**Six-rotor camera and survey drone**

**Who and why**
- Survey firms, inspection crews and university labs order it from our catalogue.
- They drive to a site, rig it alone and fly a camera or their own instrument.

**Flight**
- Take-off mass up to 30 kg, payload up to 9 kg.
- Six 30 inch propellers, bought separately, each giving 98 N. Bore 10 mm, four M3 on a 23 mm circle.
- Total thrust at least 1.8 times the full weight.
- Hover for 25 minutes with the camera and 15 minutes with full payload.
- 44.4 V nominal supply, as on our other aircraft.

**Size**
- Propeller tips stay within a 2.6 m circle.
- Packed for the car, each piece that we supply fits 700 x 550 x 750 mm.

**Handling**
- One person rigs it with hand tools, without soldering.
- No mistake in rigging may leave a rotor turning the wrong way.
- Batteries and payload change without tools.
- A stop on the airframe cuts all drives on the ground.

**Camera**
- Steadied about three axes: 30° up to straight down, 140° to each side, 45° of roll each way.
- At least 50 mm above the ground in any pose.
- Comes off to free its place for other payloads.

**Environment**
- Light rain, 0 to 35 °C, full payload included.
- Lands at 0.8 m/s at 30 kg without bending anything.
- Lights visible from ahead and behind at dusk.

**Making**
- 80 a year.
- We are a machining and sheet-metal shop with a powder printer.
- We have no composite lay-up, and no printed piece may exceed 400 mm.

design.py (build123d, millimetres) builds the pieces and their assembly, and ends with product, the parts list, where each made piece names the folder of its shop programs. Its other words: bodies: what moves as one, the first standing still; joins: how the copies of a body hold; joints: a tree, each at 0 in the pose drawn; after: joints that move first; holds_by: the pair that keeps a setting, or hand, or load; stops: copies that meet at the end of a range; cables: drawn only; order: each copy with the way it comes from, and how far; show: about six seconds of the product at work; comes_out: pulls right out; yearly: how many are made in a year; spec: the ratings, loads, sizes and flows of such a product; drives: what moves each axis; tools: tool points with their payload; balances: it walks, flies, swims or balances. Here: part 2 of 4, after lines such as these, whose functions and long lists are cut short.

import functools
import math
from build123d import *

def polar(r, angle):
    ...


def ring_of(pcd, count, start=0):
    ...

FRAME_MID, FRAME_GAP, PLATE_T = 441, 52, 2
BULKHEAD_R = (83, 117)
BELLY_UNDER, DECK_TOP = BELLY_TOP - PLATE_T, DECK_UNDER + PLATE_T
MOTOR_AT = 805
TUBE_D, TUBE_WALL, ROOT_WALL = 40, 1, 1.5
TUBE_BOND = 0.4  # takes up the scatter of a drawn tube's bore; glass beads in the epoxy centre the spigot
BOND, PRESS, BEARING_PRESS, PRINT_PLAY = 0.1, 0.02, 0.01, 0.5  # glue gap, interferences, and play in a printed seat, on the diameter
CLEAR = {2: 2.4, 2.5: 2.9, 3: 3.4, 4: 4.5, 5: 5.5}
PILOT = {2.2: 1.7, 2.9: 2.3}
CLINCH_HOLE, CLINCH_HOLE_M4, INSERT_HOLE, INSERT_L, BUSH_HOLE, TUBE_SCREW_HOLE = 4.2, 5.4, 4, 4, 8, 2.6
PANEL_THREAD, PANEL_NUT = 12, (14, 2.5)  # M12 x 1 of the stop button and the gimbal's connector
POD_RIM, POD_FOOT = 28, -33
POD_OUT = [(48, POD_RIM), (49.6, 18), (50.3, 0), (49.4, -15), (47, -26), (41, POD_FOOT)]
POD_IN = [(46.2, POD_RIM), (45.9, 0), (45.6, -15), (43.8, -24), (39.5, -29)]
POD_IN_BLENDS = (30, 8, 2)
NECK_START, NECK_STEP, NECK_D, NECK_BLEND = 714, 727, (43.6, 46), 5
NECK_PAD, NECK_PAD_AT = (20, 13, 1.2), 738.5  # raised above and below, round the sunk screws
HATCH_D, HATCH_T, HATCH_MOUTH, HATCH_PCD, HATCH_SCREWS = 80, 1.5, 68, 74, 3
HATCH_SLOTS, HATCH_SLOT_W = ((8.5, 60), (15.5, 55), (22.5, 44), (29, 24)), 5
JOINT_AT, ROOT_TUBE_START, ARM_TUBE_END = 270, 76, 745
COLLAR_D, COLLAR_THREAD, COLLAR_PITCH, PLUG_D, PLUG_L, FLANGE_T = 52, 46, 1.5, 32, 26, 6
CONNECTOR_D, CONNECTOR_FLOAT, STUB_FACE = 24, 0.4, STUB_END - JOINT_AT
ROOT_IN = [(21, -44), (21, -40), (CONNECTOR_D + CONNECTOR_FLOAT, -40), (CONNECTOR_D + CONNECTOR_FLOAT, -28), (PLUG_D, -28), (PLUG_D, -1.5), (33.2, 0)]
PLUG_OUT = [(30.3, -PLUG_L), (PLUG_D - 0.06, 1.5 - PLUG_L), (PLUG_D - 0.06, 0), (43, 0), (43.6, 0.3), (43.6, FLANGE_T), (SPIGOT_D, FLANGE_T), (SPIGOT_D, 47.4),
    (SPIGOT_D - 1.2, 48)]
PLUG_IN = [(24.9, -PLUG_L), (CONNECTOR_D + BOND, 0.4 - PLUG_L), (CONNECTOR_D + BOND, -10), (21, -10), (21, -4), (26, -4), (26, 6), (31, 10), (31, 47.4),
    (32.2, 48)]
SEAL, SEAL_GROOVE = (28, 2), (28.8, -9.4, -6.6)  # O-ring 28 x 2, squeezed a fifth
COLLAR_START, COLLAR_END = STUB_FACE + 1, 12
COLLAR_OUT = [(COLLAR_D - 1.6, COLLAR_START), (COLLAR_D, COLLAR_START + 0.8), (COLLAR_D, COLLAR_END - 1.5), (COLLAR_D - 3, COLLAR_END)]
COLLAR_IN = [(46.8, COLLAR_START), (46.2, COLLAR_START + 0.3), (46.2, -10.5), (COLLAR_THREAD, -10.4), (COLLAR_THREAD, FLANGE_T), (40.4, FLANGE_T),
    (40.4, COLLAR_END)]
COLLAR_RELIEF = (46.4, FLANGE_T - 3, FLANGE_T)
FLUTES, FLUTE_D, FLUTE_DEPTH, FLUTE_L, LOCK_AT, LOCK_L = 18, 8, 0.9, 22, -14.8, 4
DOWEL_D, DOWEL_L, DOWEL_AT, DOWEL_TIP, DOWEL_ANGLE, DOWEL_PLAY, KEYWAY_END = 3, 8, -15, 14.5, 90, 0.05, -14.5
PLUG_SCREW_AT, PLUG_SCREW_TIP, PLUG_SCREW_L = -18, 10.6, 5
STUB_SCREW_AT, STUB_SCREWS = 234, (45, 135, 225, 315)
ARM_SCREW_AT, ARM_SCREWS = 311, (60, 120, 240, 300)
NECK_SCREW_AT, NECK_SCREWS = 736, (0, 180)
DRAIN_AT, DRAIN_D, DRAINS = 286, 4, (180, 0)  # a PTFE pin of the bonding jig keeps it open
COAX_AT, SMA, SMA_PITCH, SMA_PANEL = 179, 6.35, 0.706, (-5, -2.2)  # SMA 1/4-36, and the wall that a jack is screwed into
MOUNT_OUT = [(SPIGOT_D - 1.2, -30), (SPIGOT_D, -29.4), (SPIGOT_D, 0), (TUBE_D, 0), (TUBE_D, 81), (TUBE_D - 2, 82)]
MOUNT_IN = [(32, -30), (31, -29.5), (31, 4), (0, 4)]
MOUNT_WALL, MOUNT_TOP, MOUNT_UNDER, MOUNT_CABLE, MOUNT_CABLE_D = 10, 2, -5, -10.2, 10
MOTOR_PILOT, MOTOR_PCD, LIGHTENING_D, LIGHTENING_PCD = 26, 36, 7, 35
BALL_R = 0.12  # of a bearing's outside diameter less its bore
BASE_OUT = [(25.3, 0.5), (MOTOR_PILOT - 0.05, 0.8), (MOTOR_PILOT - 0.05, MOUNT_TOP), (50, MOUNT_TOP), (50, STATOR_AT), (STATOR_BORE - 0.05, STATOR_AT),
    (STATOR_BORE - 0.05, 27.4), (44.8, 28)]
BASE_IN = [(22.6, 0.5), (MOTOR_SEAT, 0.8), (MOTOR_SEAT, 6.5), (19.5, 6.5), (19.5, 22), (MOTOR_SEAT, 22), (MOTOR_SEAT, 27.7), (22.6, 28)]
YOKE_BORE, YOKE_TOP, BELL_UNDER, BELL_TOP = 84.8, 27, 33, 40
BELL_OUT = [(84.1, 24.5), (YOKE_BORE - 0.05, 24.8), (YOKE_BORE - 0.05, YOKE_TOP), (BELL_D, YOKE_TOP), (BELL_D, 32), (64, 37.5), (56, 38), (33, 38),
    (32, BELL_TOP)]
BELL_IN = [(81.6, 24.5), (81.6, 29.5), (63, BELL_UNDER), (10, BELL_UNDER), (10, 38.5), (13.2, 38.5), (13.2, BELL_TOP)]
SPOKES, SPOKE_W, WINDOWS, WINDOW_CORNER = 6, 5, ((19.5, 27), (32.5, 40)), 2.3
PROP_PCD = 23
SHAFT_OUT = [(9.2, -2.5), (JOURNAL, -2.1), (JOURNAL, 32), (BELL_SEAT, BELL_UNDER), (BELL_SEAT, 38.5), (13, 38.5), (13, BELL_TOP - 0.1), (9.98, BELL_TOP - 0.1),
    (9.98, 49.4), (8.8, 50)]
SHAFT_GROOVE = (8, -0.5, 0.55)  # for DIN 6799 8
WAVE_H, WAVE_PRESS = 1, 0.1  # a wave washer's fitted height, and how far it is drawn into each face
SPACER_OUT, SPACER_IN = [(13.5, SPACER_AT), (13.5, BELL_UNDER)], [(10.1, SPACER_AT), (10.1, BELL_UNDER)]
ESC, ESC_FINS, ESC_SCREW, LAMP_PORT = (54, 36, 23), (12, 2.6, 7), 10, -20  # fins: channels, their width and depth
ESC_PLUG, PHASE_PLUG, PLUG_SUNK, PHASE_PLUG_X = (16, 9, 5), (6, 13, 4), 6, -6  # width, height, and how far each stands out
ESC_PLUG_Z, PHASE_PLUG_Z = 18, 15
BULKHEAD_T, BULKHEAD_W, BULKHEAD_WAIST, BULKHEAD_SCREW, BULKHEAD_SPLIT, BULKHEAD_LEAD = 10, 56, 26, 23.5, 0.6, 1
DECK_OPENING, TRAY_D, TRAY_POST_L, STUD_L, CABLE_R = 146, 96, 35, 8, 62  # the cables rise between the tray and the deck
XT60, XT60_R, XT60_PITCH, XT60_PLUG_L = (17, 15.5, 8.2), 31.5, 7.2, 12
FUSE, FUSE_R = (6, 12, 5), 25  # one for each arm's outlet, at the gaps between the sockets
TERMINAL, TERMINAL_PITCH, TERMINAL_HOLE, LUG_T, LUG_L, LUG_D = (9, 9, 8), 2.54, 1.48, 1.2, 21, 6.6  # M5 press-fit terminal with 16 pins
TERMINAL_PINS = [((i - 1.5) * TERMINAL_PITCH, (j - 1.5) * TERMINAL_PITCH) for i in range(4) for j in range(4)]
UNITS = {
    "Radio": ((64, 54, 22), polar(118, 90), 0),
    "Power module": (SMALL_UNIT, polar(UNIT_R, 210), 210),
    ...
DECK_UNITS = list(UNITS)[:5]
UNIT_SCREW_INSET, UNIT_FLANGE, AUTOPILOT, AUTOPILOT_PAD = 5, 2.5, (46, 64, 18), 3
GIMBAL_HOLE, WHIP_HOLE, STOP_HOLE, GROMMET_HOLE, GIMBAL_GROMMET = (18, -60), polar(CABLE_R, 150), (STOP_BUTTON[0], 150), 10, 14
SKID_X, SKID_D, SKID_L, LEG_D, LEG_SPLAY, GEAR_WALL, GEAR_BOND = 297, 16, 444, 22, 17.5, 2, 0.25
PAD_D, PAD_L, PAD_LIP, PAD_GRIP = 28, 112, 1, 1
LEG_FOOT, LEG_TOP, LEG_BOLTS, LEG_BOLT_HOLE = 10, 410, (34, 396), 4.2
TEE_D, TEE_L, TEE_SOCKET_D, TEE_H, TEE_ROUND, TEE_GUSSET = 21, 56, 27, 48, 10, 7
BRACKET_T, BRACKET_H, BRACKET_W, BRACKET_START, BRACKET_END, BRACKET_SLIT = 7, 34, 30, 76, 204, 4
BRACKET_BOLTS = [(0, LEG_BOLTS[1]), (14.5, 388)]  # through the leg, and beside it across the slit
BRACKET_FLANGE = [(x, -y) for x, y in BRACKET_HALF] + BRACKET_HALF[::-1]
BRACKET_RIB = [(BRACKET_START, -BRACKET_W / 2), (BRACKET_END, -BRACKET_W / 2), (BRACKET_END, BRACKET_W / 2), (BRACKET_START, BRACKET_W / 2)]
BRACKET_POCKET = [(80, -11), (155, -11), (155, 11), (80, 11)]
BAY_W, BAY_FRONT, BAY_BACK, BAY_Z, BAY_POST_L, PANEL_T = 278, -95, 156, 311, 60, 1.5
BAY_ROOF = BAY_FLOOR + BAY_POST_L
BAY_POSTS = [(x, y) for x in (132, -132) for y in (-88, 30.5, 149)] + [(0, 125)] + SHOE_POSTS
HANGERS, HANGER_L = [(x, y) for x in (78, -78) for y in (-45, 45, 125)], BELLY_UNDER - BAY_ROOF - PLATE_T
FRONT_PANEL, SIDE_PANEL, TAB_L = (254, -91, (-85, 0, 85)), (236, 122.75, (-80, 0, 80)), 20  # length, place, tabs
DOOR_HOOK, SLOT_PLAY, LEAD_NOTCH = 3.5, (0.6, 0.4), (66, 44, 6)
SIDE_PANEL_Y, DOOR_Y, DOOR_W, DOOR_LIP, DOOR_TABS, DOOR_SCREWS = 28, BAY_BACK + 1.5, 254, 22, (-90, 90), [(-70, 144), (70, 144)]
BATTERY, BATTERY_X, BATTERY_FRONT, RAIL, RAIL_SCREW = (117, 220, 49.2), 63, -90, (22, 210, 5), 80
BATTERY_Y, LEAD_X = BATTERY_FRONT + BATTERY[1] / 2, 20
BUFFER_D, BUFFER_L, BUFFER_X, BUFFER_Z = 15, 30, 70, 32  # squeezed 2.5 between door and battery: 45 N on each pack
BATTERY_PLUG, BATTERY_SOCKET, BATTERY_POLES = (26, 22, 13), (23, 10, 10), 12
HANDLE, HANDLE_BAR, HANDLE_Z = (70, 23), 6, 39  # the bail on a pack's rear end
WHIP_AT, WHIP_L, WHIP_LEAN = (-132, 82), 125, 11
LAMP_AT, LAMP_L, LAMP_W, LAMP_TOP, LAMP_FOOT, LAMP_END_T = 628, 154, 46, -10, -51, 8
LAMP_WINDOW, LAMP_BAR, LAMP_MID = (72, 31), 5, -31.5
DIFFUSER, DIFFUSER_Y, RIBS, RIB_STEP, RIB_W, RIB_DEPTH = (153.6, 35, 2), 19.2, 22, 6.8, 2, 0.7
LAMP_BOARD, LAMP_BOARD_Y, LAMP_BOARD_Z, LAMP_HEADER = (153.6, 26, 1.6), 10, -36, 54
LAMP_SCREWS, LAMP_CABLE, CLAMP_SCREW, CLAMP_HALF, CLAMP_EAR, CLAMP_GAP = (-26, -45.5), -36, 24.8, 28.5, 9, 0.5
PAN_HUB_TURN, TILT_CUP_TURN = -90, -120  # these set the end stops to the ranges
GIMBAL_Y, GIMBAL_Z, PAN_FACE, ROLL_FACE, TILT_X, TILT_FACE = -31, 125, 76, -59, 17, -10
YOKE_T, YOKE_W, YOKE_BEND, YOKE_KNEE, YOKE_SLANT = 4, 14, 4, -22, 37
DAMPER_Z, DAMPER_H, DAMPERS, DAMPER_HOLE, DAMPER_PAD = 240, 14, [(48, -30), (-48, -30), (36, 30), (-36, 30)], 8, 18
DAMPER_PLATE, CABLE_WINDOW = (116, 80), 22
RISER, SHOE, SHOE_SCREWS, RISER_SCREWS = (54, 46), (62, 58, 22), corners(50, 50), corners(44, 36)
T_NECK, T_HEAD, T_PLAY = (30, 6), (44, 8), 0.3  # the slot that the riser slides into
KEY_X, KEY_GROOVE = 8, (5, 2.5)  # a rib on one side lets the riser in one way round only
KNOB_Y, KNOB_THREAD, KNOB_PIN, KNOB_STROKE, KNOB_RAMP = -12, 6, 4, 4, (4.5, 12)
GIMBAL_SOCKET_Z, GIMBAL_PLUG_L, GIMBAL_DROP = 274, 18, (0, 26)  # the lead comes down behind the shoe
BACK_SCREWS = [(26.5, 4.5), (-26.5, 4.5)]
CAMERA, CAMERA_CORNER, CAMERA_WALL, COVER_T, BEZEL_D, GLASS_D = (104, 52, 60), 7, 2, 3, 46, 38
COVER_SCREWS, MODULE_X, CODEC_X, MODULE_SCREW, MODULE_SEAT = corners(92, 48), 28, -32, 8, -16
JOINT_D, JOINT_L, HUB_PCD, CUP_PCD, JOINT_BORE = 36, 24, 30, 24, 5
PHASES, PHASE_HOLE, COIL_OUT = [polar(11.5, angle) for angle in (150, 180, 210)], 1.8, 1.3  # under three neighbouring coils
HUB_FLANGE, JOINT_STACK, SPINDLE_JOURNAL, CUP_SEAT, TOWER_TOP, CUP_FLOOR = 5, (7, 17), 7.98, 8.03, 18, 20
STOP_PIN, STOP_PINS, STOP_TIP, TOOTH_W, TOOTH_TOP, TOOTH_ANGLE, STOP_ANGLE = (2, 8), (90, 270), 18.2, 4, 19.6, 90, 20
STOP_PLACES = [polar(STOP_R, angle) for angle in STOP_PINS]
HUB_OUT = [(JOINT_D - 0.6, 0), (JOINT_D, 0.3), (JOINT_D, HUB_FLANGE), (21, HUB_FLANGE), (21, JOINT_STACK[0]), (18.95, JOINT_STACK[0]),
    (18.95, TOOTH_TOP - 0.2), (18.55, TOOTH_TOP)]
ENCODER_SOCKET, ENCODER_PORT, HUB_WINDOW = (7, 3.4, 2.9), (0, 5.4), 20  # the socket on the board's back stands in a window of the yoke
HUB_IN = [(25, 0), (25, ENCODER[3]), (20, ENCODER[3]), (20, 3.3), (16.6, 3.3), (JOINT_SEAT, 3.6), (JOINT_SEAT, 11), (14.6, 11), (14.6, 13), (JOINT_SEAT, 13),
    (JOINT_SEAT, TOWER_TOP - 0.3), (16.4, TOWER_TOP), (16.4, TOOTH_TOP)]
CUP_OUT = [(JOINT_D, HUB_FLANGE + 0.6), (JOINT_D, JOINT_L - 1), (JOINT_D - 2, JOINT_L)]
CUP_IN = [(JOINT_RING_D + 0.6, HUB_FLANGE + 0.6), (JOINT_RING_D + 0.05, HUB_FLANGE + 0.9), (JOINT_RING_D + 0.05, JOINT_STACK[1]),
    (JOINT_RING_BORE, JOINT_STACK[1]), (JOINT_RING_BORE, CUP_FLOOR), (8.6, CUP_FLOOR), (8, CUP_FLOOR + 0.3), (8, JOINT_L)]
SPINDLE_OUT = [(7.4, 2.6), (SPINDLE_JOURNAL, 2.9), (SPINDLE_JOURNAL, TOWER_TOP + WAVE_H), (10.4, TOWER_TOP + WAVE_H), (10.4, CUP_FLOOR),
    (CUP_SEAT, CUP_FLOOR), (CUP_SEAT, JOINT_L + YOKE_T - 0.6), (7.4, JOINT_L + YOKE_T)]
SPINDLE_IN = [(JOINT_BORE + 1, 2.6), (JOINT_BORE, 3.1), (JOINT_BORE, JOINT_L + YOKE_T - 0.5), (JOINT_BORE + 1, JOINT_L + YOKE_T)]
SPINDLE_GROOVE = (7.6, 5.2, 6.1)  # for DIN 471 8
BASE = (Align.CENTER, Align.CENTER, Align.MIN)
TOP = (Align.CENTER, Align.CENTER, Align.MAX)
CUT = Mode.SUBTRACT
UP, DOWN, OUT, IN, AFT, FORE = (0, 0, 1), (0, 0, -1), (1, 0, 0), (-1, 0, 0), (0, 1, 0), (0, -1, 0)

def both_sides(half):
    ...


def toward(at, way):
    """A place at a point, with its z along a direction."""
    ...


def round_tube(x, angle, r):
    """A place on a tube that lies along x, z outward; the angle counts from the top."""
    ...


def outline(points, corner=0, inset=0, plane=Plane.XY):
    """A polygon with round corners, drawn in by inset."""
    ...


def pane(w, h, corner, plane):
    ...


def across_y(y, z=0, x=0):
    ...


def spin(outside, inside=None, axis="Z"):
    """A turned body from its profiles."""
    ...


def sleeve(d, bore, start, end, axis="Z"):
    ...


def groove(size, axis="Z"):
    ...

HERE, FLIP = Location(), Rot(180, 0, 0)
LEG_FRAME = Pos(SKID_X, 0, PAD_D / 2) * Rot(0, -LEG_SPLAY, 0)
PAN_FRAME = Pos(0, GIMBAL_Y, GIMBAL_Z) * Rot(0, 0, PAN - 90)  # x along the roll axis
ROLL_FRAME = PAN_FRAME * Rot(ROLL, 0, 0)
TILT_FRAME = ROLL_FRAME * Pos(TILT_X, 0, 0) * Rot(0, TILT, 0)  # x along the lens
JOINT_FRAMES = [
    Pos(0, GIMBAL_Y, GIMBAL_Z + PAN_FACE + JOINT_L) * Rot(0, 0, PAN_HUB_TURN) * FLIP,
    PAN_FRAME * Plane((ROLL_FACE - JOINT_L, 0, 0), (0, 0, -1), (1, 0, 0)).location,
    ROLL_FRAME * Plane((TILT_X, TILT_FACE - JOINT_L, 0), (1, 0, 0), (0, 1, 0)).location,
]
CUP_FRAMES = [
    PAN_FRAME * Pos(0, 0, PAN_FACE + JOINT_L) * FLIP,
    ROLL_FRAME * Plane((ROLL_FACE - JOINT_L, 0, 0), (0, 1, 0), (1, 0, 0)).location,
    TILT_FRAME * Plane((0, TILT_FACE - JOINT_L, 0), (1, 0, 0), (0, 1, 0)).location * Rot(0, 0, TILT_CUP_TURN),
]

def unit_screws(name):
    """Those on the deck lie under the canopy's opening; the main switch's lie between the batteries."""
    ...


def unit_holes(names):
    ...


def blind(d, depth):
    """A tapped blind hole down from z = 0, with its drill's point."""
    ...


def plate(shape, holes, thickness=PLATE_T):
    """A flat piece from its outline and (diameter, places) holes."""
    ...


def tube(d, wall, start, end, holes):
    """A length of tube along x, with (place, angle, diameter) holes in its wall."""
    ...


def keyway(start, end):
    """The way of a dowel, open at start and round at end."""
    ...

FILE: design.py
def make_arm_coupling():
    with BuildPart() as p:
        add(spin(PLUG_OUT, PLUG_IN, "X"))
        add(groove(SEAL_GROOVE, "X"), mode=CUT)
        with Locations(*[round_tube(ARM_SCREW_AT - JOINT_AT, a, TUBE_D / 2) for a in ARM_SCREWS]):
            Hole(2.5 / 2, 7)
        extrude(round_tube(0, DOWEL_ANGLE, DOWEL_TIP - 0.3) * keyway(-PLUG_L, KEYWAY_END), DOWEL_L, mode=CUT)
        with Locations(round_tube(PLUG_SCREW_AT, 0, PLUG_D / 2)):
            Hole(3 / 2, 7)
        with Locations(*[round_tube(DRAIN_AT - JOINT_AT, a, TUBE_D / 2) for a in DRAINS]):
            Hole(DRAIN_D / 2, 7)
    return p.part


def make_collar():
    with BuildPart() as p:
        add(spin(COLLAR_OUT, COLLAR_IN, "X"))
        add(sleeve(COLLAR_RELIEF[0], 0, *COLLAR_RELIEF[1:], "X"), mode=CUT)
        with BuildSketch(Plane.YZ.offset(COLLAR_END)):
            with PolarLocations(COLLAR_D / 2 + FLUTE_D / 2 - FLUTE_DEPTH, FLUTES):
                Circle(FLUTE_D / 2)
        extrude(amount=-FLUTE_L, mode=CUT)
        with Locations(round_tube(LOCK_AT, 0, COLLAR_D / 2)):
            Hole(2.5 / 2, 5)
    return p.part


def make_motor_mount():
    """A plug for the tube's end, milled to a platform"""
    axis = MOTOR_AT - ARM_TUBE_END
    with BuildPart() as p:
        add(spin(MOUNT_OUT, [*MOUNT_IN, (0, MOUNT_OUT[-1][1])], "X"))
        with Locations((MOUNT_WALL, 0, MOUNT_TOP)):
            Box(100, 50, 30, align=(Align.MIN, Align.CENTER, Align.MIN), mode=CUT)
        with Locations((MOUNT_WALL, 0, MOUNT_UNDER)):
            Box(100, 50, 30, align=(Align.MIN, Align.CENTER, Align.MAX), mode=CUT)
        with Locations((axis, 0, MOUNT_TOP)):
            Hole(MOTOR_PILOT / 2)
            with Locations(*ring_of(MOTOR_PCD, 4, 45)):
                Hole(CLEAR[4] / 2)
        add(Pos(0, 0, MOUNT_CABLE) * sleeve(MOUNT_CABLE_D, 0, 0, MOUNT_WALL, "X"), mode=CUT)
        with Locations(*[round_tube(NECK_SCREW_AT - ARM_TUBE_END, a, TUBE_D / 2) for a in NECK_SCREWS]):
            Hole(2.5 / 2, 7)
    return p.part


@functools.cache
def pod_body():
    """The pod's outer shape."""
    with BuildPart() as p:
        with BuildSketch(Plane.XZ):
            with BuildLine():
                Spline(*POD_OUT[:3], tangents=((0.25, -1), (0.015, -1)))
                Spline(*POD_OUT[2:], tangents=((-0.015, -1), (-1, -0.35)))
                Polyline(POD_OUT[-1], (0, POD_FOOT), (0, POD_RIM), POD_OUT[0])
            make_face()
        revolve(axis=Axis.Z)
        neck = [(NECK_D[0], NECK_START), (NECK_D[0], NECK_STEP - 2), (NECK_D[1], NECK_STEP), (NECK_D[1], MOTOR_AT - 30)]
        add(spin([(d, x - MOTOR_AT) for d, x in neck], axis="X"))
        fillet([e for e in p.edges() if e.geom_type == GeomType.BSPLINE and abs(math.hypot((e @ 0.3).Y, (e @ 0.3).Z) - NECK_D[1] / 2) < 0.01], NECK_BLEND)
        pad = pane(*NECK_PAD[:2], 4, Plane((NECK_PAD_AT - MOTOR_AT, 0, NECK_D[1] / 2 - NECK_PAD[2])))
        mirror(extrude(pad, 2 * NECK_PAD[2], taper=20), Plane.XY)
    return p.part


def pod_room():
    """What the core forms: the room for the motor, round three screw bosses."""
    with BuildPart() as p:
        with BuildSketch(Plane.XZ) as s:
            Polygon((0, POD_RIM), (0, POD_IN[-1][1]), *reversed(POD_IN), align=None)
            for corner, radius in zip(POD_IN[2:], POD_IN_BLENDS):
                fillet(s.vertices().sort_by_distance(corner)[0], radius)
        revolve(axis=Axis.Z)
        boss = [(7, -1), (7, 0), (5.8, 0.25), (5.4, 1), (5, 5)]
        with Locations(*[(x, y, POD_IN[-1][1]) for x, y in ring_of(HATCH_PCD, HATCH_SCREWS)]):
            add(spin(boss), mode=CUT)
    return p.part


def pod_bore():
    return spin([(TUBE_D + 1.2, NECK_START - MOTOR_AT), (TUBE_D + TUBE_BOND, -40)], axis="X")


def pod_openings():
    """What the outer halves form: the hatch's seat and mouth, and the screw holes."""
    seat = POD_FOOT + HATCH_T
    with BuildPart() as p:
        add(spin([(HATCH_D + 0.5, POD_FOOT), (HATCH_D + 0.4, seat), (HATCH_MOUTH + 0.2, seat), (HATCH_MOUTH, POD_IN[-1][1])]))
        with Locations(*[(x, y, seat) for x, y in ring_of(HATCH_PCD, HATCH_SCREWS)]):
            Cylinder(PILOT[2.2] / 2, 6, align=BASE)
        with Locations(*[round_tube(NECK_SCREW_AT - MOTOR_AT, a, TUBE_D / 2 - 1) for a in NECK_SCREWS]):
            Cylinder(CLEAR[2.5] / 2, 5, align=BASE)
        with Locations(*[round_tube(NECK_SCREW_AT - MOTOR_AT, a, NECK_D[1] / 2) for a in NECK_SCREWS]):
            Cone(2.8, 3, 2, align=BASE)
    return p.part


def make_pod():
    """Moulded cup round the motor, parted on the tube's axis; a slide forms the neck's bore."""
    with BuildPart() as p:
        add(pod_body())
        add([pod_room(), pod_bore(), pod_openings()], mode=CUT)
    return p.part


def make_pod_hatch():
    """The pod's air inlet: the bell's spokes draw air through it, between the speed controller's fins and on through the stator"""
    with BuildSketch() as s:
        Circle(HATCH_D / 2)
        for y, length in HATCH_SLOTS:
            with Locations((0, y), (0, -y)):
                SlotOverall(length, HATCH_SLOT_W, mode=CUT)
    return plate(s.sketch, [(2.5, ring_of(HATCH_PCD, HATCH_SCREWS)), (CLEAR[3], [(ESC_SCREW, 0), (-ESC_SCREW, 0)]), (BUSH_HOLE, [(LAMP_PORT, 0)])], HATCH_T)


def make_motor_base():
    with BuildPart() as p:
        add(spin(BASE_OUT, BASE_IN))
        with Locations(*ring_of(LIGHTENING_PCD, 4)):
            Hole(LIGHTENING_D / 2)
        with Locations(*[Pos(x, y, MOUNT_TOP) * FLIP for x, y in ring_of(MOTOR_PCD, 4, 45)]):
            add(blind(4, 13), mode=CUT)
    return p.part


def bell_window(inner, outer):
    """One vent between two spokes."""
    with BuildSketch() as s:
        Circle(outer)
        Circle(inner, mode=CUT)
        tip = SPOKE_W / 2 / math.sin(math.pi / SPOKES)
        x, y = polar(2 * outer, 180 / SPOKES)
        Polygon((tip, 0), (tip + x, -y), (tip + x, y), align=None, mode=Mode.INTERSECT)
        fillet([v for v in s.vertices() if abs(v.Y) > 1], WINDOW_CORNER)
    return s.sketch


def make_bell():
    with BuildPart() as p:
        add(spin(BELL_OUT, BELL_IN))
        with BuildSketch(Plane.XY.offset(BELL_TOP)):
            with PolarLocations(0, SPOKES):
                for window in WINDOWS:
                    add(bell_window(*window))
        extrude(amount=YOKE_TOP - BELL_TOP, mode=CUT)
        with Locations(*ring_of(PROP_PCD, 4)):
            Hole(3 / 2)
    return p.part


def make_motor_shaft():
    with BuildPart() as p:
        add(spin(SHAFT_OUT))
        add(groove(SHAFT_GROOVE), mode=CUT)
    return p.part


def make_bell_spacer():
    with BuildPart() as p:
        add(spin(SPACER_OUT, SPACER_IN))
    return p.part


# ================================================================ Landing gear
LEG = (LEG_D, GEAR_WALL, LEG_FOOT, LEG_TOP, [(x, a, LEG_BOLT_HOLE) for x in LEG_BOLTS for a in (90, 270)])
SKID = (SKID_D, GEAR_WALL, -SKID_L / 2, SKID_L / 2, [])
BRACKET_SOCKET = Pos(0, 0, -BELLY_UNDER) * LEG_FRAME * Pos(0, 0, LEG_TOP)
BRACKET_SLIT_START = round(BRACKET_SOCKET.position.X - LEG_D / 4)
BRACKET_SCREWS = [(r, side * BULKHEAD_SCREW) for r in BULKHEAD_R for side in (1, -1)]


def make_leg():
    return tube(*LEG)


def make_skid():
    return tube(*SKID)


def make_leg_bracket():
    """Hangs under a side arm's bulkheads, on their bolts; one bolt pins the leg, the other draws the slit socket shut on it"""
    with BuildPart() as p:
        extrude(outline(BRACKET_FLANGE, 6), BRACKET_T, dir=(0, 0, -1))
        extrude(outline(BRACKET_RIB, 6), BRACKET_H, dir=(0, 0, -1))
        extrude(outline(BRACKET_POCKET, 7, plane=Plane.XY.offset(-BRACKET_T)), BRACKET_H, dir=(0, 0, -1), mode=CUT)
        with BuildSketch():
            SlotCenterPoint((BRACKET_END, 0), (BRACKET_SLIT_START, 0), BRACKET_SLIT)
        extrude(amount=-BRACKET_H, mode=CUT)
        with Locations(*BRACKET_SCREWS):
            Hole(CLEAR[4] / 2, BRACKET_T)
        with Locations(BRACKET_SOCKET):
            Cylinder((LEG_D + BOND) / 2, 50, align=TOP, mode=CUT)
            with Locations(*[Pos(x, 0, z - LEG_TOP) * Rot(90, 0, 0) for x, z in BRACKET_BOLTS]):
                Hole(LEG_BOLT_HOLE / 2)
    return p.part


def tee_outline(beyond=0):
    """Side view of the tee; beyond lengthens its three ends."""
    crotch = (TEE_SOCKET_D / 2, TEE_D / 2)
    with BuildSketch(Plane.YZ) as s:
        Polygon(*both_sides([(TEE_L / 2 + beyond, -TEE_D / 2), (TEE_L / 2 + beyond, TEE_D / 2), crotch, (crotch[0], TEE_H + beyond)]), align=None)
        fillet([v for v in s.vertices() if math.dist((abs(v.X), v.Y), crotch) < 0.1], TEE_GUSSET)
    return s.sketch


def make_skid_tee():
    with BuildPart() as p:
        extrude(tee_outline(), TEE_SOCKET_D / 2, both=True)
        flanks = p.edges().group_by(Axis.X)[0] + p.edges().group_by(Axis.X)[-1]
        fillet([e for e in flanks if abs(e.center().Y) < TEE_L / 2 - 1 and e.center().Z < TEE_H - 1], TEE_ROUND)
        with Locations(Pos(0, 0, LEG_BOLTS[0]) * Rot(90, 0, 0)):
            Hole(LEG_BOLT_HOLE / 2)
        add(spin([(LEG_D + GEAR_BOND, LEG_FOOT), (LEG_D + GEAR_BOND, TEE_H - 0.5), (LEG_D + GEAR_BOND + 1, TEE_H)]), mode=CUT)
        Cylinder((SKID_D + GEAR_BOND) / 2, TEE_L, rotation=(90, 0, 0), mode=CUT)
    return p.part


PAD_BORE = [(SKID_D - PAD_GRIP, -PAD_LIP), (SKID_D - PAD_GRIP, PAD_L - PAD_LIP - 1), (SKID_D + 1, PAD_L - PAD_LIP)]


def make_skid_pad():
    """Sleeve of foam rubber, stretched over the skid's end; z = 0 is that end."""
    with BuildPart() as p:
        with Locations((0, 0, -PAD_LIP)):
            Cylinder(PAD_D / 2, PAD_L, align=BASE)
        fillet(p.edges().group_by(Axis.Z)[0], 6)
        fillet(p.edges().group_by(Axis.Z)[-1], 4)
        add(spin(PAD_BORE), mode=CUT)
    return p.part


SLOT = (TAB_L + SLOT_PLAY[0], PANEL_T + SLOT_PLAY[1])


def bay_outline(back):
    """Floor or roof, with the slots for the panels' tabs."""
    with BuildSketch() as s:
        with Locations((0, (BAY_FRONT + back) / 2)):
            RectangleRounded(BAY_W, back - BAY_FRONT, 6)
        with Locations(*[(x, FRONT_PANEL[1]) for x in FRONT_PANEL[2]]):
            Rectangle(*SLOT, mode=CUT)
        with Locations(*[(side * SIDE_PANEL[1], SIDE_PANEL_Y + y) for y in SIDE_PANEL[2] for side in (1, -1)]):
            Rectangle(*SLOT, rotation=90, mode=CUT)
    return s.sketch


BATTERIES = [(BATTERY_X, BATTERY_Y), (-BATTERY_X, BATTERY_Y)]
RAIL_SCREWS = [(x, y + along) for x, y in BATTERIES for along in (RAIL_SCREW, -RAIL_SCREW)]


def make_bay_floor():
    with BuildSketch() as s:
        add(bay_outline(BAY_BACK))
        with Locations(*[(side * 102, y) for side in (1, -1) for y in (-45, 30, 105)]):  # cooling windows
            RectangleRounded(26, 56, 8, mode=CUT)
    shoe, driver = [(x, y + GIMBAL_Y) for x, y in SHOE_SCREWS], unit_holes(["Main switch"])
    screws = [(CLEAR[3], BAY_POSTS + RAIL_SCREWS), (CLEAR[4], shoe), (CLINCH_HOLE, DOOR_SCREWS)]
    return plate(s.sketch, [*screws, (GIMBAL_GROMMET, [GIMBAL_DROP]), (6.5, [WHIP_AT, *driver])])


def make_bay_roof():
    with BuildSketch() as s:
        add(bay_outline(DOOR_Y + 6))
        with Locations(*[(x, DOOR_Y + PANEL_T / 2) for x in DOOR_TABS]):
            Rectangle(*SLOT, mode=CUT)
        with Locations((0, DOOR_Y)):  # the batteries' leads slide into this notch
            RectangleRounded(*LEAD_NOTCH, mode=CUT)
    screws = [(CLEAR[3], BAY_POSTS + RAIL_SCREWS + unit_holes(["Main switch"])), (CLEAR[4], HANGERS)]
    return plate(s.sketch, [*screws, (GIMBAL_GROMMET, [GIMBAL_DROP]), (GROMMET_HOLE, [WHIP_AT])])


def panel(length, _, tabs):
    with BuildSketch() as s:
        Rectangle(length, BAY_POST_L)
        with Locations(*[(x, 0) for x in tabs]):
            Rectangle(TAB_L, BAY_POST_L + 2 * PLATE_T)
    return plate(s.sketch, [], PANEL_T)


def make_bay_front():
    return panel(*FRONT_PANEL)


def make_bay_side():
    return panel(*SIDE_PANEL)


def strip(points, thickness, bend, plane):
    """Side view of a bent strip, from the corners of its centre line and the inner radius."""
    with BuildSketch(plane) as s:
        with BuildLine() as line:
            FilletPolyline(*points, radius=bend + thickness / 2)
        trace(line.edges(), thickness)
    return s.sketch


DOOR_H = BAY_ROOF - BAY_Z - 0.3
DOOR_LINE = [(-DOOR_LIP, -PANEL_T / 2), (PANEL_T / 2, -PANEL_T / 2), (PANEL_T / 2, DOOR_H)]


def make_bay_door():
    """Hooks into the roof; thumb screws hold its lip under the floor. The origin is the inner corner."""
    with BuildPart() as p:
        extrude(strip(DOOR_LINE, PANEL_T, PANEL_T, Plane.YZ), DOOR_W / 2, both=True)
        with Locations(*[(x, PANEL_T / 2, DOOR_H) for x in DOOR_TABS]):
            Box(TAB_L, PANEL_T, DOOR_HOOK, align=BASE)
        with Locations(*[(x, y - DOOR_Y, 0) for x, y in DOOR_SCREWS]):
            Hole(CLEAR[3] / 2, PANEL_T)
        with Locations(*[toward((side * BUFFER_X, PANEL_T, BUFFER_Z), AFT) for side in (1, -1)]):
            Hole(CLEAR[4] / 2, PANEL_T)
    return p.part


def make_battery_rail():
    return plate(Rectangle(*RAIL[:2]), [(INSERT_HOLE, [(0, RAIL_SCREW), (0, -RAIL_SCREW)])], RAIL[2])


def make_battery_buffer():
    return spin([(BUFFER_D, 0), (BUFFER_D, BUFFER_L)], [(4, 0), (4, 5.5), (0, 5.5), (0, BUFFER_L)])


# ================================================================ Lamps
def make_lamp_housing():
    with BuildPart() as p:
        with BuildSketch(Plane.YZ):
            with Locations((0, (LAMP_TOP + LAMP_FOOT) / 2)):
                RectangleRounded(LAMP_W, LAMP_TOP - LAMP_FOOT, 1.5)
            Circle(TUBE_D / 2 + 0.3, mode=CUT)
            with Locations((0, LAMP_BOARD_Z)):
                Rectangle(2 * DIFFUSER_Y, LAMP_BOARD[1] - 3, mode=CUT)
            for side in (1, -1):
                with Locations((side * (DIFFUSER_Y + DIFFUSER[2] / 2), LAMP_MID)):
                    Rectangle(DIFFUSER[2] + PRINT_PLAY, DIFFUSER[1] + PRINT_PLAY, mode=CUT)
                with Locations((side * (DIFFUSER_Y - 1.5), LAMP_MID)):
                    Rectangle(3.5, LAMP_WINDOW[1], mode=CUT)
                with Locations((side * (LAMP_BOARD_Y + LAMP_BOARD[2] / 2), LAMP_BOARD_Z)):
                    Rectangle(LAMP_BOARD[2] + PRINT_PLAY, LAMP_BOARD[1] + PRINT_PLAY, mode=CUT)
            with Locations(*[(0, z) for z in LAMP_SCREWS]):
                Circle(3.2)
        extrude(amount=LAMP_L / 2, both=True)
        with BuildSketch(Plane.XZ):
            with Locations(*[(side * (LAMP_WINDOW[0] + LAMP_BAR) / 2, LAMP_MID) for side in (1, -1)]):
                RectangleRounded(*LAMP_WINDOW, 2)
        front = extrude(amount=LAMP_W / 2, mode=Mode.PRIVATE)
        front = split(front, Plane.XZ.offset(DIFFUSER_Y + 1), mode=Mode.PRIVATE)
        add([front, mirror(front, Plane.XZ, mode=Mode.PRIVATE)], mode=CUT)
        with Locations(*[toward((side * LAMP_L / 2, 0, z), (side, 0, 0)) for side in (1, -1) for z in LAMP_SCREWS]):
            Hole(PILOT[2.9] / 2, 10)
    return p.part


def make_lamp_end():
    """Closes the housing and is the lower half of the clamp; y is up."""
    with BuildPart() as p:
        with BuildSketch():
            add(outline(both_sides([(LAMP_W / 2 + 0.5, LAMP_FOOT - 0.5), (LAMP_W / 2 + 0.5, -22), (CLAMP_HALF, -14), (CLAMP_HALF, -CLAMP_GAP)]), 1.5))
            Circle(TUBE_D / 2, mode=CUT)
            with Locations(*[(0, z) for z in LAMP_SCREWS]):
                Circle(CLEAR[3] / 2, mode=CUT)
            with Locations((0, LAMP_CABLE)):
                Circle(BUSH_HOLE / 2, mode=CUT)
        extrude(amount=LAMP_END_T)
        with Locations(*[toward((side * CLAMP_SCREW, -CLAMP_GAP, LAMP_END_T / 2), (0, 1, 0)) for side in (1, -1)]):
            add(blind(3, 10), mode=CUT)
    return p.part


def make_lamp_cap():
    with BuildPart() as p:
        with BuildSketch():
            Circle(TUBE_D / 2 + 3.5)
            RectangleRounded(2 * CLAMP_HALF, 2 * CLAMP_EAR, 0.5)
            Circle(TUBE_D / 2, mode=CUT)
            split(bisect_by=Plane.ZX.offset(CLAMP_GAP))
        extrude(amount=LAMP_END_T)
        with Locations(*[toward((side * CLAMP_SCREW, CLAMP_EAR, LAMP_END_T / 2), (0, 1, 0)) for side in (1, -1)]):
            Hole(CLEAR[3] / 2, CLAMP_EAR)
    return p.part


def make_diffuser():
    with BuildPart() as p:
        Box(*DIFFUSER, align=BASE)
        with Locations((0, 0, DIFFUSER[2])), GridLocations(RIB_STEP, 0, RIBS, 1):
            Box(RIB_W, DIFFUSER[1], RIB_DEPTH, align=TOP, mode=CUT)
    return p.part


def make_lamp_board():
    return plate(Rectangle(*LAMP_BOARD[:2]), [], LAMP_BOARD[2])


# ================================================================ Gimbal
SHOE_Z = BAY_Z - SHOE[2]
RISER_Z = DAMPER_Z + 2 * PLATE_T + DAMPER_H
NECK_H = DAMPER_Z - GIMBAL_Z - PAN_FACE - JOINT_L
PAN_SCREWS = ring_of(HUB_PCD, 3, PAN_HUB_TURN)
KNOB_Z, T_TOP = T_NECK[1] + T_HEAD[1] / 2, T_NECK[1] + T_HEAD[1]
KNOB_SEAT = toward((SHOE[0] / 2, KNOB_Y, KNOB_Z), OUT)
BACK_AT = (SHOE[1] - RISER[1]) / 2


def t_section(play, foot=0):
    neck, head = T_NECK[0] / 2 - play, T_HEAD[0] / 2 - play
    return outline(both_sides([(neck, foot), (neck, T_NECK[1]), (head, T_NECK[1]), (head, T_NECK[1] + T_HEAD[1] - play)]), plane=Plane.XZ)


def make_gimbal_shoe():
    """The quick release: a T slot, open to the front, with a sprung index pin in its side."""
    l, w, h = SHOE
    with BuildPart() as p:
        extrude(pane(l, w, 2, Plane.XY), h)
        extrude(t_section(0), w / 2, both=True, mode=CUT)
        with Locations((KEY_X, 0, T_TOP)):
            Box(KEY_GROOVE[0], w, KEY_GROOVE[1], align=BASE, mode=CUT)
        with Locations(*[(x, y, h) for x, y in SHOE_SCREWS]):
            add(blind(4, 11), mode=CUT)
        with Locations(*[toward((x, w / 2, z), AFT) for x, z in BACK_SCREWS]):
            add(blind(3, 9), mode=CUT)
        with Locations(KNOB_SEAT):
            Hole(KNOB_THREAD / 2, (l - T_HEAD[0]) / 2 + 1)
    return p.part


def make_shoe_back():
    """Stops the riser and carries the plug that it slides onto; y is up from the shoe's underside"""
    plug = (0, GIMBAL_SOCKET_Z - SHOE_Z)
    with BuildSketch() as s:
        RectangleRounded(SHOE[0], T_TOP, 2, align=(Align.CENTER, Align.MIN))
        Rectangle(2 * PANEL_THREAD - 3, -plug[1], align=(Align.CENTER, Align.MAX))
        with Locations(plug):
            Circle(PANEL_THREAD - 1.5)
    return plate(s.sketch, [(CLEAR[3], BACK_SCREWS), (PANEL_THREAD + 0.2, [plug])])


def make_gimbal_riser():
    """Slides into the shoe and houses the gimbal's controller. The origin is on the shoe's underside."""
    foot, flank, back = RISER_Z - SHOE_Z, T_HEAD[0] / 2 - T_PLAY, SHOE[1] / 2 - T_PLAY
    with BuildPart() as p:
        extrude(pane(*RISER, 4, Plane.XY.offset(foot)), -foot - T_PLAY)
        extrude(t_section(T_PLAY, -1), RISER[1] / 2, both=True)
        extrude(t_section(T_PLAY), back, dir=AFT)
        with Locations((KEY_X, back, T_TOP - T_PLAY)):
            Box(KEY_GROOVE[0] - 3 * T_PLAY, back + RISER[1] / 2, KEY_GROOVE[1], align=(Align.CENTER, Align.MAX, Align.MIN))
        # the ramp pushes the index pin back, and the pin clicks into the pocket
        extrude(outline([(flank - KNOB_RAMP[0], back), (flank, back - KNOB_RAMP[1]), (flank, back)]), T_TOP, dir=UP, mode=CUT)
        with Locations(toward((flank, KNOB_Y, KNOB_Z), OUT)):
            Hole((KNOB_PIN + PRINT_PLAY) / 2, KNOB_STROKE + 0.5)
        with BuildSketch(Plane.XY.offset(foot)):
            RectangleRounded(RISER[0] - 4, RISER[1] - 4, 2)
            with Locations(*RISER_SCREWS):
                Circle(4, mode=CUT)
        extrude(amount=-foot - 3, mode=CUT)
        with Locations(*[Pos(x, y, foot) * FLIP for x, y in RISER_SCREWS]):
            Hole(PILOT[2.9] / 2, 9)
        with Locations(toward((0, RISER[1] / 2, GIMBAL_SOCKET_Z - SHOE_Z), AFT)):
            Hole((PANEL_THREAD + PRINT_PLAY) / 2, 2)
    return p.part


def damper_outline(waist):
    with BuildSketch() as s:
        RectangleRounded(*waist, 6)
        for x, y in DAMPERS:
            SlotCenterPoint((x / 2, y / 2), (x, y), DAMPER_PAD)
    return s.sketch


def make_upper_damper_plate():
    return plate(damper_outline((RISER[0] + 4, RISER[1] + 4)), [(DAMPER_HOLE, DAMPERS), (CABLE_WINDOW, [(0, 0)]), (CLEAR[3], RISER_SCREWS)])


def make_lower_damper_plate():
    with BuildSketch() as s:
        RectangleRounded(*DAMPER_PLATE, 5)
        with Locations((28, -30), (-28, -30), (0, 30)):
            SlotOverall(22, 11, mode=CUT)
        with Locations((36, -6), (-36, -6)):
            RectangleRounded(22, 20, 6, mode=CUT)
    return plate(s.sketch, [(DAMPER_HOLE, DAMPERS), (CABLE_WINDOW, [(0, 0)]), (CLEAR[2.5], PAN_SCREWS)])


def make_pan_neck():
    return plate(Circle(JOINT_D / 2), [(CABLE_WINDOW, [(0, 0)]), (CLEAR[2.5], PAN_SCREWS)], NECK_H)

def make_joint_hub():
    with BuildPart() as p:
        add(spin(HUB_OUT, HUB_IN))
        with BuildSketch(Plane.XY.offset(TOWER_TOP)):
            Circle(JOINT_D / 2)
            Rectangle(JOINT_D, TOOTH_W, rotation=TOOTH_ANGLE, align=(Align.MIN, Align.CENTER), mode=CUT)
        extrude(amount=TOOTH_TOP - TOWER_TOP, mode=CUT)
        with Locations(*ring_of(HUB_PCD, 3)):
            Hole(2.5 / 2)
        with Locations(*PHASES):
            Hole(PHASE_HOLE / 2)
    return p.part


def make_joint_cup():
    with BuildPart() as p:
        add(spin(CUP_OUT, CUP_IN))
        with Locations(*ring_of(CUP_PCD, 3)):
            Hole(2.5 / 2)
        with Locations(*STOP_PLACES):
            Hole((STOP_PIN[0] - PRESS) / 2)
    return p.part


def make_joint_spindle():
    with BuildPart() as p:
        add(spin(SPINDLE_OUT, SPINDLE_IN))
        add(groove(SPINDLE_GROOVE), mode=CUT)
    return p.part


CUP_PAD, HUB_PAD, SPINDLE_HOLE = CUP_PCD + 9, HUB_PCD + 9, 8.2
# The holes of a yoke's two pads. The stop pins stand in the cup's pad, so that it goes on one way only.
CUP_PAD_HOLES = [(SPINDLE_HOLE, [(0, 0)]), (CLEAR[2.5], ring_of(CUP_PCD, 3) + STOP_PLACES)]
HUB_PAD_HOLES = [(HUB_WINDOW, [(0, 0)]), (CLEAR[2.5], ring_of(HUB_PCD, 3))]
PAN_BACK = ROLL_FACE - JOINT_L - YOKE_T / 2
PAN_YOKE = [(0, PAN_FACE - YOKE_T / 2), (YOKE_KNEE, PAN_FACE - YOKE_T / 2),
    (PAN_BACK, PAN_FACE - YOKE_T / 2 - (YOKE_KNEE - PAN_BACK) * math.tan(math.radians(YOKE_SLANT))), (PAN_BACK, 0)]
ROLL_SIDE = TILT_FACE - JOINT_L - YOKE_T / 2
ROLL_YOKE = [(ROLL_FACE + YOKE_T / 2, 0), (ROLL_FACE + YOKE_T / 2, ROLL_SIDE), (TILT_X, ROLL_SIDE)]


def yoke(points, plane, frame, n):
    """A bent strip from the cup of joint n to the hub of the next, with a pad at each end."""
    pads = [(CUP_FRAMES[n] * Pos(0, 0, JOINT_L + YOKE_T), CUP_PAD, CUP_PAD_HOLES), (JOINT_FRAMES[n + 1], HUB_PAD, HUB_PAD_HOLES)]
    with BuildPart() as p:
        extrude(strip(points, YOKE_T, YOKE_BEND, plane), YOKE_W / 2, both=True)
        for pad, d, holes in pads:
            with Locations(frame.inverse() * pad):
                Cylinder(d / 2, YOKE_T, align=TOP)
                for size, places in holes:
                    with Locations(*places):
                        Hole(size / 2, YOKE_T)
    return p.part


def make_pan_yoke():
    return yoke(PAN_YOKE, Plane.XZ, PAN_FRAME, 0)


def make_roll_yoke():
    return yoke(ROLL_YOKE, Plane.XY, ROLL_FRAME, 1)


COVER_Y = CAMERA[1] / 2 - COVER_T


def camera_body(wall=0):
    with BuildPart() as p:
        Box(*(size - 2 * wall for size in CAMERA))
        fillet(p.edges().filter_by(Axis.X), CAMERA_CORNER - wall)
        fillet(p.edges().group_by(Axis.X)[0] + p.edges().group_by(Axis.X)[-1], 4 - wall)
    return p.part


def make_camera_shell():
    l, w, h = CAMERA
    with BuildPart() as p:
        add(camera_body())
        add(camera_body(CAMERA_WALL), mode=CUT)
        with Locations(*[across_y(COVER_Y, z, x).location * FLIP for x, z in COVER_SCREWS]):
            Cylinder(4.2, 10, align=TOP)
            Hole(PILOT[2.2] / 2, 7)
        # well for the tilt joint, and seats for the camera and its codec
        well = across_y(TILT_FACE).location
        with Locations(well * Pos(0, 0, -YOKE_T)):
            Cylinder(JOINT_D / 2 + 3, w / 2 + TILT_FACE + YOKE_T - 1, align=BASE)
        with Locations(well):
            Cylinder(JOINT_D / 2 + 1, w, align=BASE, mode=CUT)
        with Locations(TILT_FRAME.inverse() * CUP_FRAMES[2] * Pos(0, 0, JOINT_L + YOKE_T)):
            for size, places in CUP_PAD_HOLES:
                with Locations(*places):
                    Hole(size / 2, YOKE_T)
        for x in (MODULE_X, CODEC_X):
            with Locations(across_y(MODULE_SEAT, 0, x)):
                Box(9, 2 * MODULE_SCREW + 9, w / 2 + MODULE_SEAT - 1, align=BASE)
            with Locations(*[across_y(-w / 2, z, x) for z in (MODULE_SCREW, -MODULE_SCREW)]):
                CounterBoreHole(CLEAR[2.5] / 2, 2.6, w / 2 + MODULE_SEAT - 3, w / 2 + MODULE_SEAT)
        # bezel with the window's seat
        add(spin([(BEZEL_D - 1, l / 2 - 1), (BEZEL_D - 1, l / 2 + 2), (BEZEL_D - 3, l / 2 + 4)], axis="X"))
        with Locations(toward((l / 2 + 4, 0, 0), (1, 0, 0))):
            CounterBoreHole(GLASS_D / 2 - 3, (GLASS_D + PRINT_PLAY) / 2, 4, 7)
        with Locations(Pos(22, 8, h / 2)):  # card slot
            Box(14, 2.5, 1, align=TOP, mode=CUT)
        with BuildSketch(Plane.YZ.offset(-l / 2)), GridLocations(0, 6, 1, 5):  # vents of the codec
            SlotOverall(26, 2)
        extrude(amount=CAMERA_WALL, mode=CUT)
        split(bisect_by=Plane.XZ.offset(-COVER_Y))
    return p.part


def make_camera_cover():
    with BuildPart() as p:
        add(camera_body())
        split(bisect_by=Plane.XZ.offset(-COVER_Y), keep=Keep.BOTTOM)
        with Locations(across_y(COVER_Y, 3, 12).location * FLIP):  # bulge over the plugs
            Cone(23, 20, COVER_T + 9, align=BASE)
            Cone(20.5, 18, COVER_T + 7, align=BASE, mode=CUT)
        with Locations(*[across_y(CAMERA[1] / 2, z, x).location * FLIP for x, z in COVER_SCREWS]):
            CounterBoreHole(1.25, 2.4, 1.5, COVER_T)
    return p.part


# ================================================================ Bought parts
HEADS = {"ISO7380": {2.5: (4.7, 1.4), 3: (5.7, 1.65), 4: (7.6, 2.2), 5: (9.5, 2.75)}, "ISO4762": {2.5: (4.5, 2.5), 3: (5.5, 3), 4: (7, 4)},
    "TAPPING": {2.2: (4.2, 1.8), 2.9: (5.5, 2.4)}}


@functools.cache
def screw(name):
    standard, size = name.split()
    d, length = map(float, size.lstrip("M").split("x"))
    head, height = HEADS[standard][d]
    crown = [(head, height - 0.3), (head - 0.5, height)] if standard == "ISO4762" else [(head, 0.2 * height), (0.8 * head, 0.7 * height), (0.5 * head, height)]
    tip = [(0.2 * d, -length), (d, 0.8 * d - length)] if standard == "TAPPING" else [(0.77 * d, -length), (d, 0.12 * d - length)]
    with BuildPart() as p:
        add(spin([*tip, (d, 0), (head, 0), *crown]))
        with BuildSketch(Plane.XY.offset(height)):
            RegularPolygon(0.36 * d, 6)
        extrude(amount=-0.6 * height, mode=CUT)
    return p.part


def make_thumb_screw(length):
    with BuildPart() as p:
        add(spin([(2.4, -length), (3, 0.3 - length), (3, 0), (6, 0), (6, 2), (11, 2), (11, 9.5), (10, 10)]))
        with Locations((0, 0, 2)), PolarLocations(5.8, 12):
            Cylinder(0.8, 8, align=BASE, mode=CUT)
    return p.part


def make_nut(d, across, height):
    with BuildPart() as p:
        with BuildSketch():
            RegularPolygon(across / 2, 6, major_radius=False)
            Circle(d / 2, mode=CUT)
        extrude(amount=height)
    return p.part


def make_spacer(d, thread, length):
    """Round spacer, tapped from both ends."""
    with BuildPart() as p:
        add(spin([(d, 0), (d, length)], [(thread, 0), (thread, 14), (0, 15), (0, length - 15), (thread, length - 14), (thread, length)]))
    return p.part


def make_inner_ring(bore, d, width):
    with BuildPart() as p:
        add(sleeve(bore + 0.32 * (d - bore), bore, 0, width))
        with Locations((0, 0, width / 2)):
            Torus((bore + d) / 4, BALL_R * (d - bore) + 0.03, mode=CUT)
    return p.part


def make_outer_ring(bore, d, width):
    """With its shields, and the balls as one ring that runs in the inner ring's track"""
    land, shield = d - 0.25 * (d - bore), bore + 0.33 * (d - bore)
    with BuildPart() as p:
        add(spin([(d, 0), (d, width)], [(land, 0), (land, 0.3), (shield, 0.3), (shield, width - 0.3), (land, width - 0.3), (land, width)]))
        with Locations((0, 0, width / 2)):
            Torus((bore + d) / 4, BALL_R * (d - bore))
    return p.part


def make_clip(d, bore, thickness, mouth):
    """A slit ring, without its lugs"""
    with BuildPart() as p:
        with BuildSketch():
            Circle(d / 2)
            Circle(bore / 2, mode=CUT)
            Rectangle(d, mouth, align=(Align.MIN, Align.CENTER), mode=CUT)
        extrude(amount=thickness)
    return p.part


def make_dowel(d, length):
    lead = 0.1 * d
    return spin([(d - 2 * lead, 0), (d, lead), (d, length - lead), (d - 2 * lead, length)])


def make_wave_washer(d, bore, thickness):
    """Stands on z = 0, squeezed to its fitted height; its turns and waves are drawn as one cone"""
    foot, crest = -WAVE_PRESS, WAVE_H + WAVE_PRESS
    return spin([(bore, foot), (d, crest - thickness), (d, crest)], [(bore, foot + thickness)])


def make_stator(bore, d, foot, height, teeth, coil):
    """Wound lamination stack. coil: its inner radius, width, and how far it stands out."""
    start, width, out = coil
    with BuildPart() as p:
        add(sleeve(2 * start + 0.4, bore, foot, foot + height))
        with BuildSketch(Plane.XY.offset(foot - out)):
            with PolarLocations(start, teeth):
                Rectangle(d / 2 - start - 1, width, align=(Align.MIN, Align.CENTER))
        extrude(amount=height + 2 * out)
        add(sleeve(d, d - 2.4, foot, foot + height))
    return p.part


def make_magnet_ring(d, bore, span, magnets, count, inner):
    """Steel yoke with its magnets."""
    with BuildPart() as p:
        add(sleeve(d, bore, *span))
        with BuildSketch(Plane.XY.offset(magnets[0])):
            with PolarLocations(inner / 2, count):
                Rectangle((bore - inner) / 2 + 0.2, 0.8 * math.pi * inner / count, align=(Align.MIN, Align.CENTER))
        extrude(amount=magnets[1] - magnets[0])
    return p.part


def make_case(size, screws=(), fins=0, fan=False):
    """A cased unit with tapped holes in its foot."""
    l, w, h = size
    with BuildPart() as p:
        extrude(pane(l, w, 2.5, Plane.XY), h)
        chamfer(p.edges().group_by(Axis.Z)[-1], 1)
        if screws:
            with Locations(*screws):
                Cylinder(3 / 2, 7, align=BASE, mode=CUT)
        if fins:
            with Locations((0, 0, h)), GridLocations(0, (w - 8) / fins, 1, fins):
                Box(l, (w - 8) / fins / 2, 3, align=TOP, mode=CUT)
        if fan:
            with Locations((0, 0, h)):
                Cylinder(19, 5, align=TOP, mode=CUT)
                Cylinder(8, 5, align=TOP)
                with PolarLocations(12, 7):
                    Box(12, 1.5, 5, rotation=(0, 0, 25), align=TOP)
    return p.part


def make_unit(name, **top):
    """Those on the deck are screwed from above, through their flanges."""
    if name not in DECK_UNITS:
        return make_case(UNITS[name][0], unit_screws(name), **top)
    with BuildPart() as p:
        add(make_case(UNITS[name][0], **top))
        with Locations(*[(x, y, UNITS[name][0][2]) for x, y in unit_screws(name)]):
            CounterBoreHole(CLEAR[3] / 2, 3.2, UNITS[name][0][2] - UNIT_FLANGE)
    return p.part


ESC_PORTS = [Plane((-ESC[0] / 2, 0, ESC_PLUG_Z), FORE, IN).location, across_y(-ESC[1] / 2, PHASE_PLUG_Z, PHASE_PLUG_X).location]


def make_speed_controller():
    """Its finned base stands over the slots of the hatch; one socket takes supply and signal, the other the phases."""
    (l, w, _), (count, width, depth) = ESC, ESC_FINS
    with BuildPart() as p:
        add(make_case(ESC, [(ESC_SCREW, 0), (-ESC_SCREW, 0)]))
        with Locations((0, w / 2), (0, -w / 2)), GridLocations((l - 6) / count, 0, count, 1):
            Box(width, w - 10, depth, align=BASE, mode=CUT)
        for port, (across, high, _) in zip(ESC_PORTS, (ESC_PLUG, PHASE_PLUG)):
            with Locations(port):
                Box(across - 2, high - 2, PLUG_SUNK, align=TOP, mode=CUT)
    return p.part


def make_flat_plug(across, high, length):
    with BuildPart() as p:
        Box(across, high, length, align=BASE)
        Box(across - 2 + PRESS, high - 2 + PRESS, PLUG_SUNK, align=TOP)
    return p.part


def make_battery():
    (width, reach), back = HANDLE, BATTERY[1] / 2
    with BuildPart() as p:
        with BuildSketch(Plane.XY.offset(HANDLE_Z)), Locations((0, back)):
            RectangleRounded(width, 2 * reach, 10)
            RectangleRounded(width - 2 * HANDLE_BAR, 2 * (reach - HANDLE_BAR), 10 - HANDLE_BAR, mode=CUT)
        extrude(amount=HANDLE_BAR)
        add(make_case(BATTERY))
    return p.part


def make_main_terminal():
    with BuildPart() as p:
        Box(*TERMINAL, align=BASE)
        with Locations(*TERMINAL_PINS):
            Cylinder((TERMINAL_HOLE + PRESS) / 2, 3.5, align=TOP)
        with Locations((0, 0, TERMINAL[2])):
            Hole(5 / 2, TERMINAL[2] - 1)
    return p.part


def make_cable_lug():
    """Its barrel lies along x."""
    with BuildPart() as p:
        with BuildSketch():
            Circle(5)
            Rectangle(LUG_L / 2, LUG_D - 1, align=(Align.MIN, Align.CENTER))
            Circle(2.65, mode=CUT)
        extrude(amount=LUG_T)
        add(Pos(0, 0, LUG_D / 2 + 0.2) * sleeve(LUG_D, 0, LUG_L / 2 - 2, LUG_L, "X"))
    return p.part


def make_rangefinder():
    with BuildPart() as p:
        add(make_unit("Rangefinder"))
        with Locations((7, 0), (-7, 0)):
            Cylinder(5, PLATE_T, align=TOP)
    return p.part


def make_main_switch():
    _, w, h = UNITS["Main switch"][0]
    with BuildPart() as p:
        add(make_unit("Main switch", fins=5))
        with Locations((LEAD_X, w / 2, h / 2), (-LEAD_X, w / 2, h / 2)):
            Box(*BATTERY_SOCKET, align=(Align.CENTER, Align.MAX, Align.CENTER), mode=CUT)
    return p.part


def make_seal():
    with BuildPart() as p:
        Torus(sum(SEAL) / 2, SEAL[1] / 2)
    return p.part


CONTACTS, KEY = [(5, 0), (-5, 0)], (7.5, 5.5)  # an arm connector's power contacts, and the key that enters before them
CONTACT_L = (8, 7, 5)  # key, power and signal; the dowel is in its keyway 4 before the key meets
SOCKET_SEAT, PLUG_SEAT = ROOT_IN[1][1], PLUG_IN[2][1]


def make_arm_socket():
    """Floats in its coupling, so that it finds the plug; the tips of the stub screws stand in its four pockets."""
    with BuildPart() as p:
        add(sleeve(CONNECTOR_D, 0, SOCKET_SEAT, -PLUG_L - 0.5, "X"))
        with Locations(Plane.YZ.offset(-PLUG_L)):
            with Locations(*CONTACTS):
                Hole(2.05, CONTACT_L[1] + 0.3)
            with GridLocations(3.5, 14, 3, 2):
                Hole(0.55, CONTACT_L[2] + 0.3)
            with Locations(KEY):
                Hole(1.6, CONTACT_L[0] + 0.3)
        with Locations(*[round_tube(STUB_SCREW_AT - JOINT_AT, a, CONNECTOR_D / 2) for a in STUB_SCREWS]):
            Hole(CLEAR[2.5] / 2, 1.8)
    return p.part


def make_arm_plug():
    """A set screw in one of its two pockets holds and clocks it, for either sense of rotation."""
    with BuildPart() as p:
        add(sleeve(CONNECTOR_D, 0, -PLUG_L, PLUG_SEAT, "X"))
        with Locations(Plane.YZ.offset(-PLUG_L)):
            with Locations(*CONTACTS):
                Cylinder(2, CONTACT_L[1], align=TOP)
            with GridLocations(3.5, 14, 3, 2):
                Cylinder(0.5, CONTACT_L[2], align=TOP)
            with Locations(KEY):
                Cylinder(1.5, CONTACT_L[0], align=TOP)
        with Locations(*[round_tube(PLUG_SCREW_AT, a, PLUG_SCREW_TIP) for a in (0, 180)]):
            Cylinder(1.55, PLUG_SCREW_L, align=BASE, mode=CUT)
    return p.part


def make_power_socket():
    l, w, h = XT60
    with BuildPart() as p:
        Box(l, w, h, align=(Align.MIN, Align.CENTER, Align.MIN))
        with Locations((l, 0, h / 2)):
            Box(7, w - 2, h - 2, align=(Align.MAX, Align.CENTER, Align.CENTER), mode=CUT)
    return p.part


def make_power_plug():
    l, w, h = XT60
    with BuildPart() as p:
        with Locations((l, 0, h / 2)):
            Box(XT60_PLUG_L, w, h, align=(Align.MIN, Align.CENTER, Align.CENTER))
            Box(7, w - 2 + PRESS, h - 2 + PRESS, align=(Align.MAX, Align.CENTER, Align.CENTER))
    return p.part


def make_outlet_fuse():
    return plate(Rectangle(*FUSE[:2]), [], FUSE[2])


def make_battery_plug():
    with BuildPart() as p:
        extrude(pane(BATTERY_PLUG[0], BATTERY_PLUG[2], 3, Plane.XZ), -BATTERY_PLUG[1])
        w, depth, h = BATTERY_SOCKET
        Box(w + PRESS, depth, h + PRESS, align=(Align.CENTER, Align.MAX, Align.CENTER))
    return p.part


def make_grommet(d):
    """For a hole of that size in a plate from z = 0 up."""
    lips = [(d + 4, -1.5), (d + 4, 0), (d, 0), (d, PLATE_T), (d + 4, PLATE_T), (d + 4, PLATE_T + 1.5)]
    return spin(lips, [(d - 3, -1.5), (d - 3, PLATE_T + 1.5)])


def make_edging():
    """Rubber channel round the notch in the bay's roof."""
    l, w, corner = LEAD_NOTCH
    with BuildPart() as p:
        for lip, z, height in ((3, -1, 1), (0, 0, PLATE_T), (3, PLATE_T, 1)):
            with BuildSketch(Plane.XY.offset(z)):
                RectangleRounded(l + 2 * lip, w + 2 * lip, corner + lip)
                RectangleRounded(l - 2, w - 2, corner - 1, mode=CUT)
            extrude(amount=height)
        split(bisect_by=Plane.XZ.offset(1))
    return p.part


def make_post(d, length):
    """Spacer with an M3 stud below and a tapped hole above."""
    return spin([(3, -STUD_L), (3, 0), (d, 0), (d, length)], [(0, -STUD_L), (0, length - 8), (3, length - 7), (3, length)])


def make_antenna_jack():
    under = SMA_PANEL[0]
    return spin([(9, under - 4), (9, under), (SMA, under), (SMA, 6.5)])


def make_gimbal_socket():
    """z = 0 lies on the riser's wall; its nose slides into the plug as the gimbal goes home."""
    return spin([(PANEL_THREAD, -8), (PANEL_THREAD, 0), (15, 0), (15, 2), (9, 2), (9, 11), (7.6, 12)])


def make_gimbal_plug():
    """In the socket's frame; its flange lies on the shoe's back."""
    end = 2 + GIMBAL_PLUG_L
    return spin([(15, BACK_AT - 2), (15, BACK_AT), (PANEL_THREAD, BACK_AT), (PANEL_THREAD, end - 5), (8, end)],
        [(10.6, BACK_AT - 2), (9.2, BACK_AT - 1), (9.2, 12.5), (0, 12.5), (0, end)])


def make_knob_sleeve():
    """Body of the index plunger, with its spring; z = 0 lies on the shoe's side."""
    return spin([(KNOB_THREAD, -8), (KNOB_THREAD, 0), (9, 0), (9, 6)], [(KNOB_PIN + 0.06, -8), (KNOB_PIN + 0.06, 0), (2.56, 0), (2.56, 6)])


def make_shoe_knob():
    tip = (T_HEAD[0] - SHOE[0]) / 2 - KNOB_STROKE
    return spin([(KNOB_PIN - 1.2, tip), (KNOB_PIN, tip + 0.6), (KNOB_PIN, -KNOB_STROKE), (2.5, -KNOB_STROKE), (2.5, 6), (8, 6), (8, 9),
        (12, 10), (12, 18), (11, 18.5)])
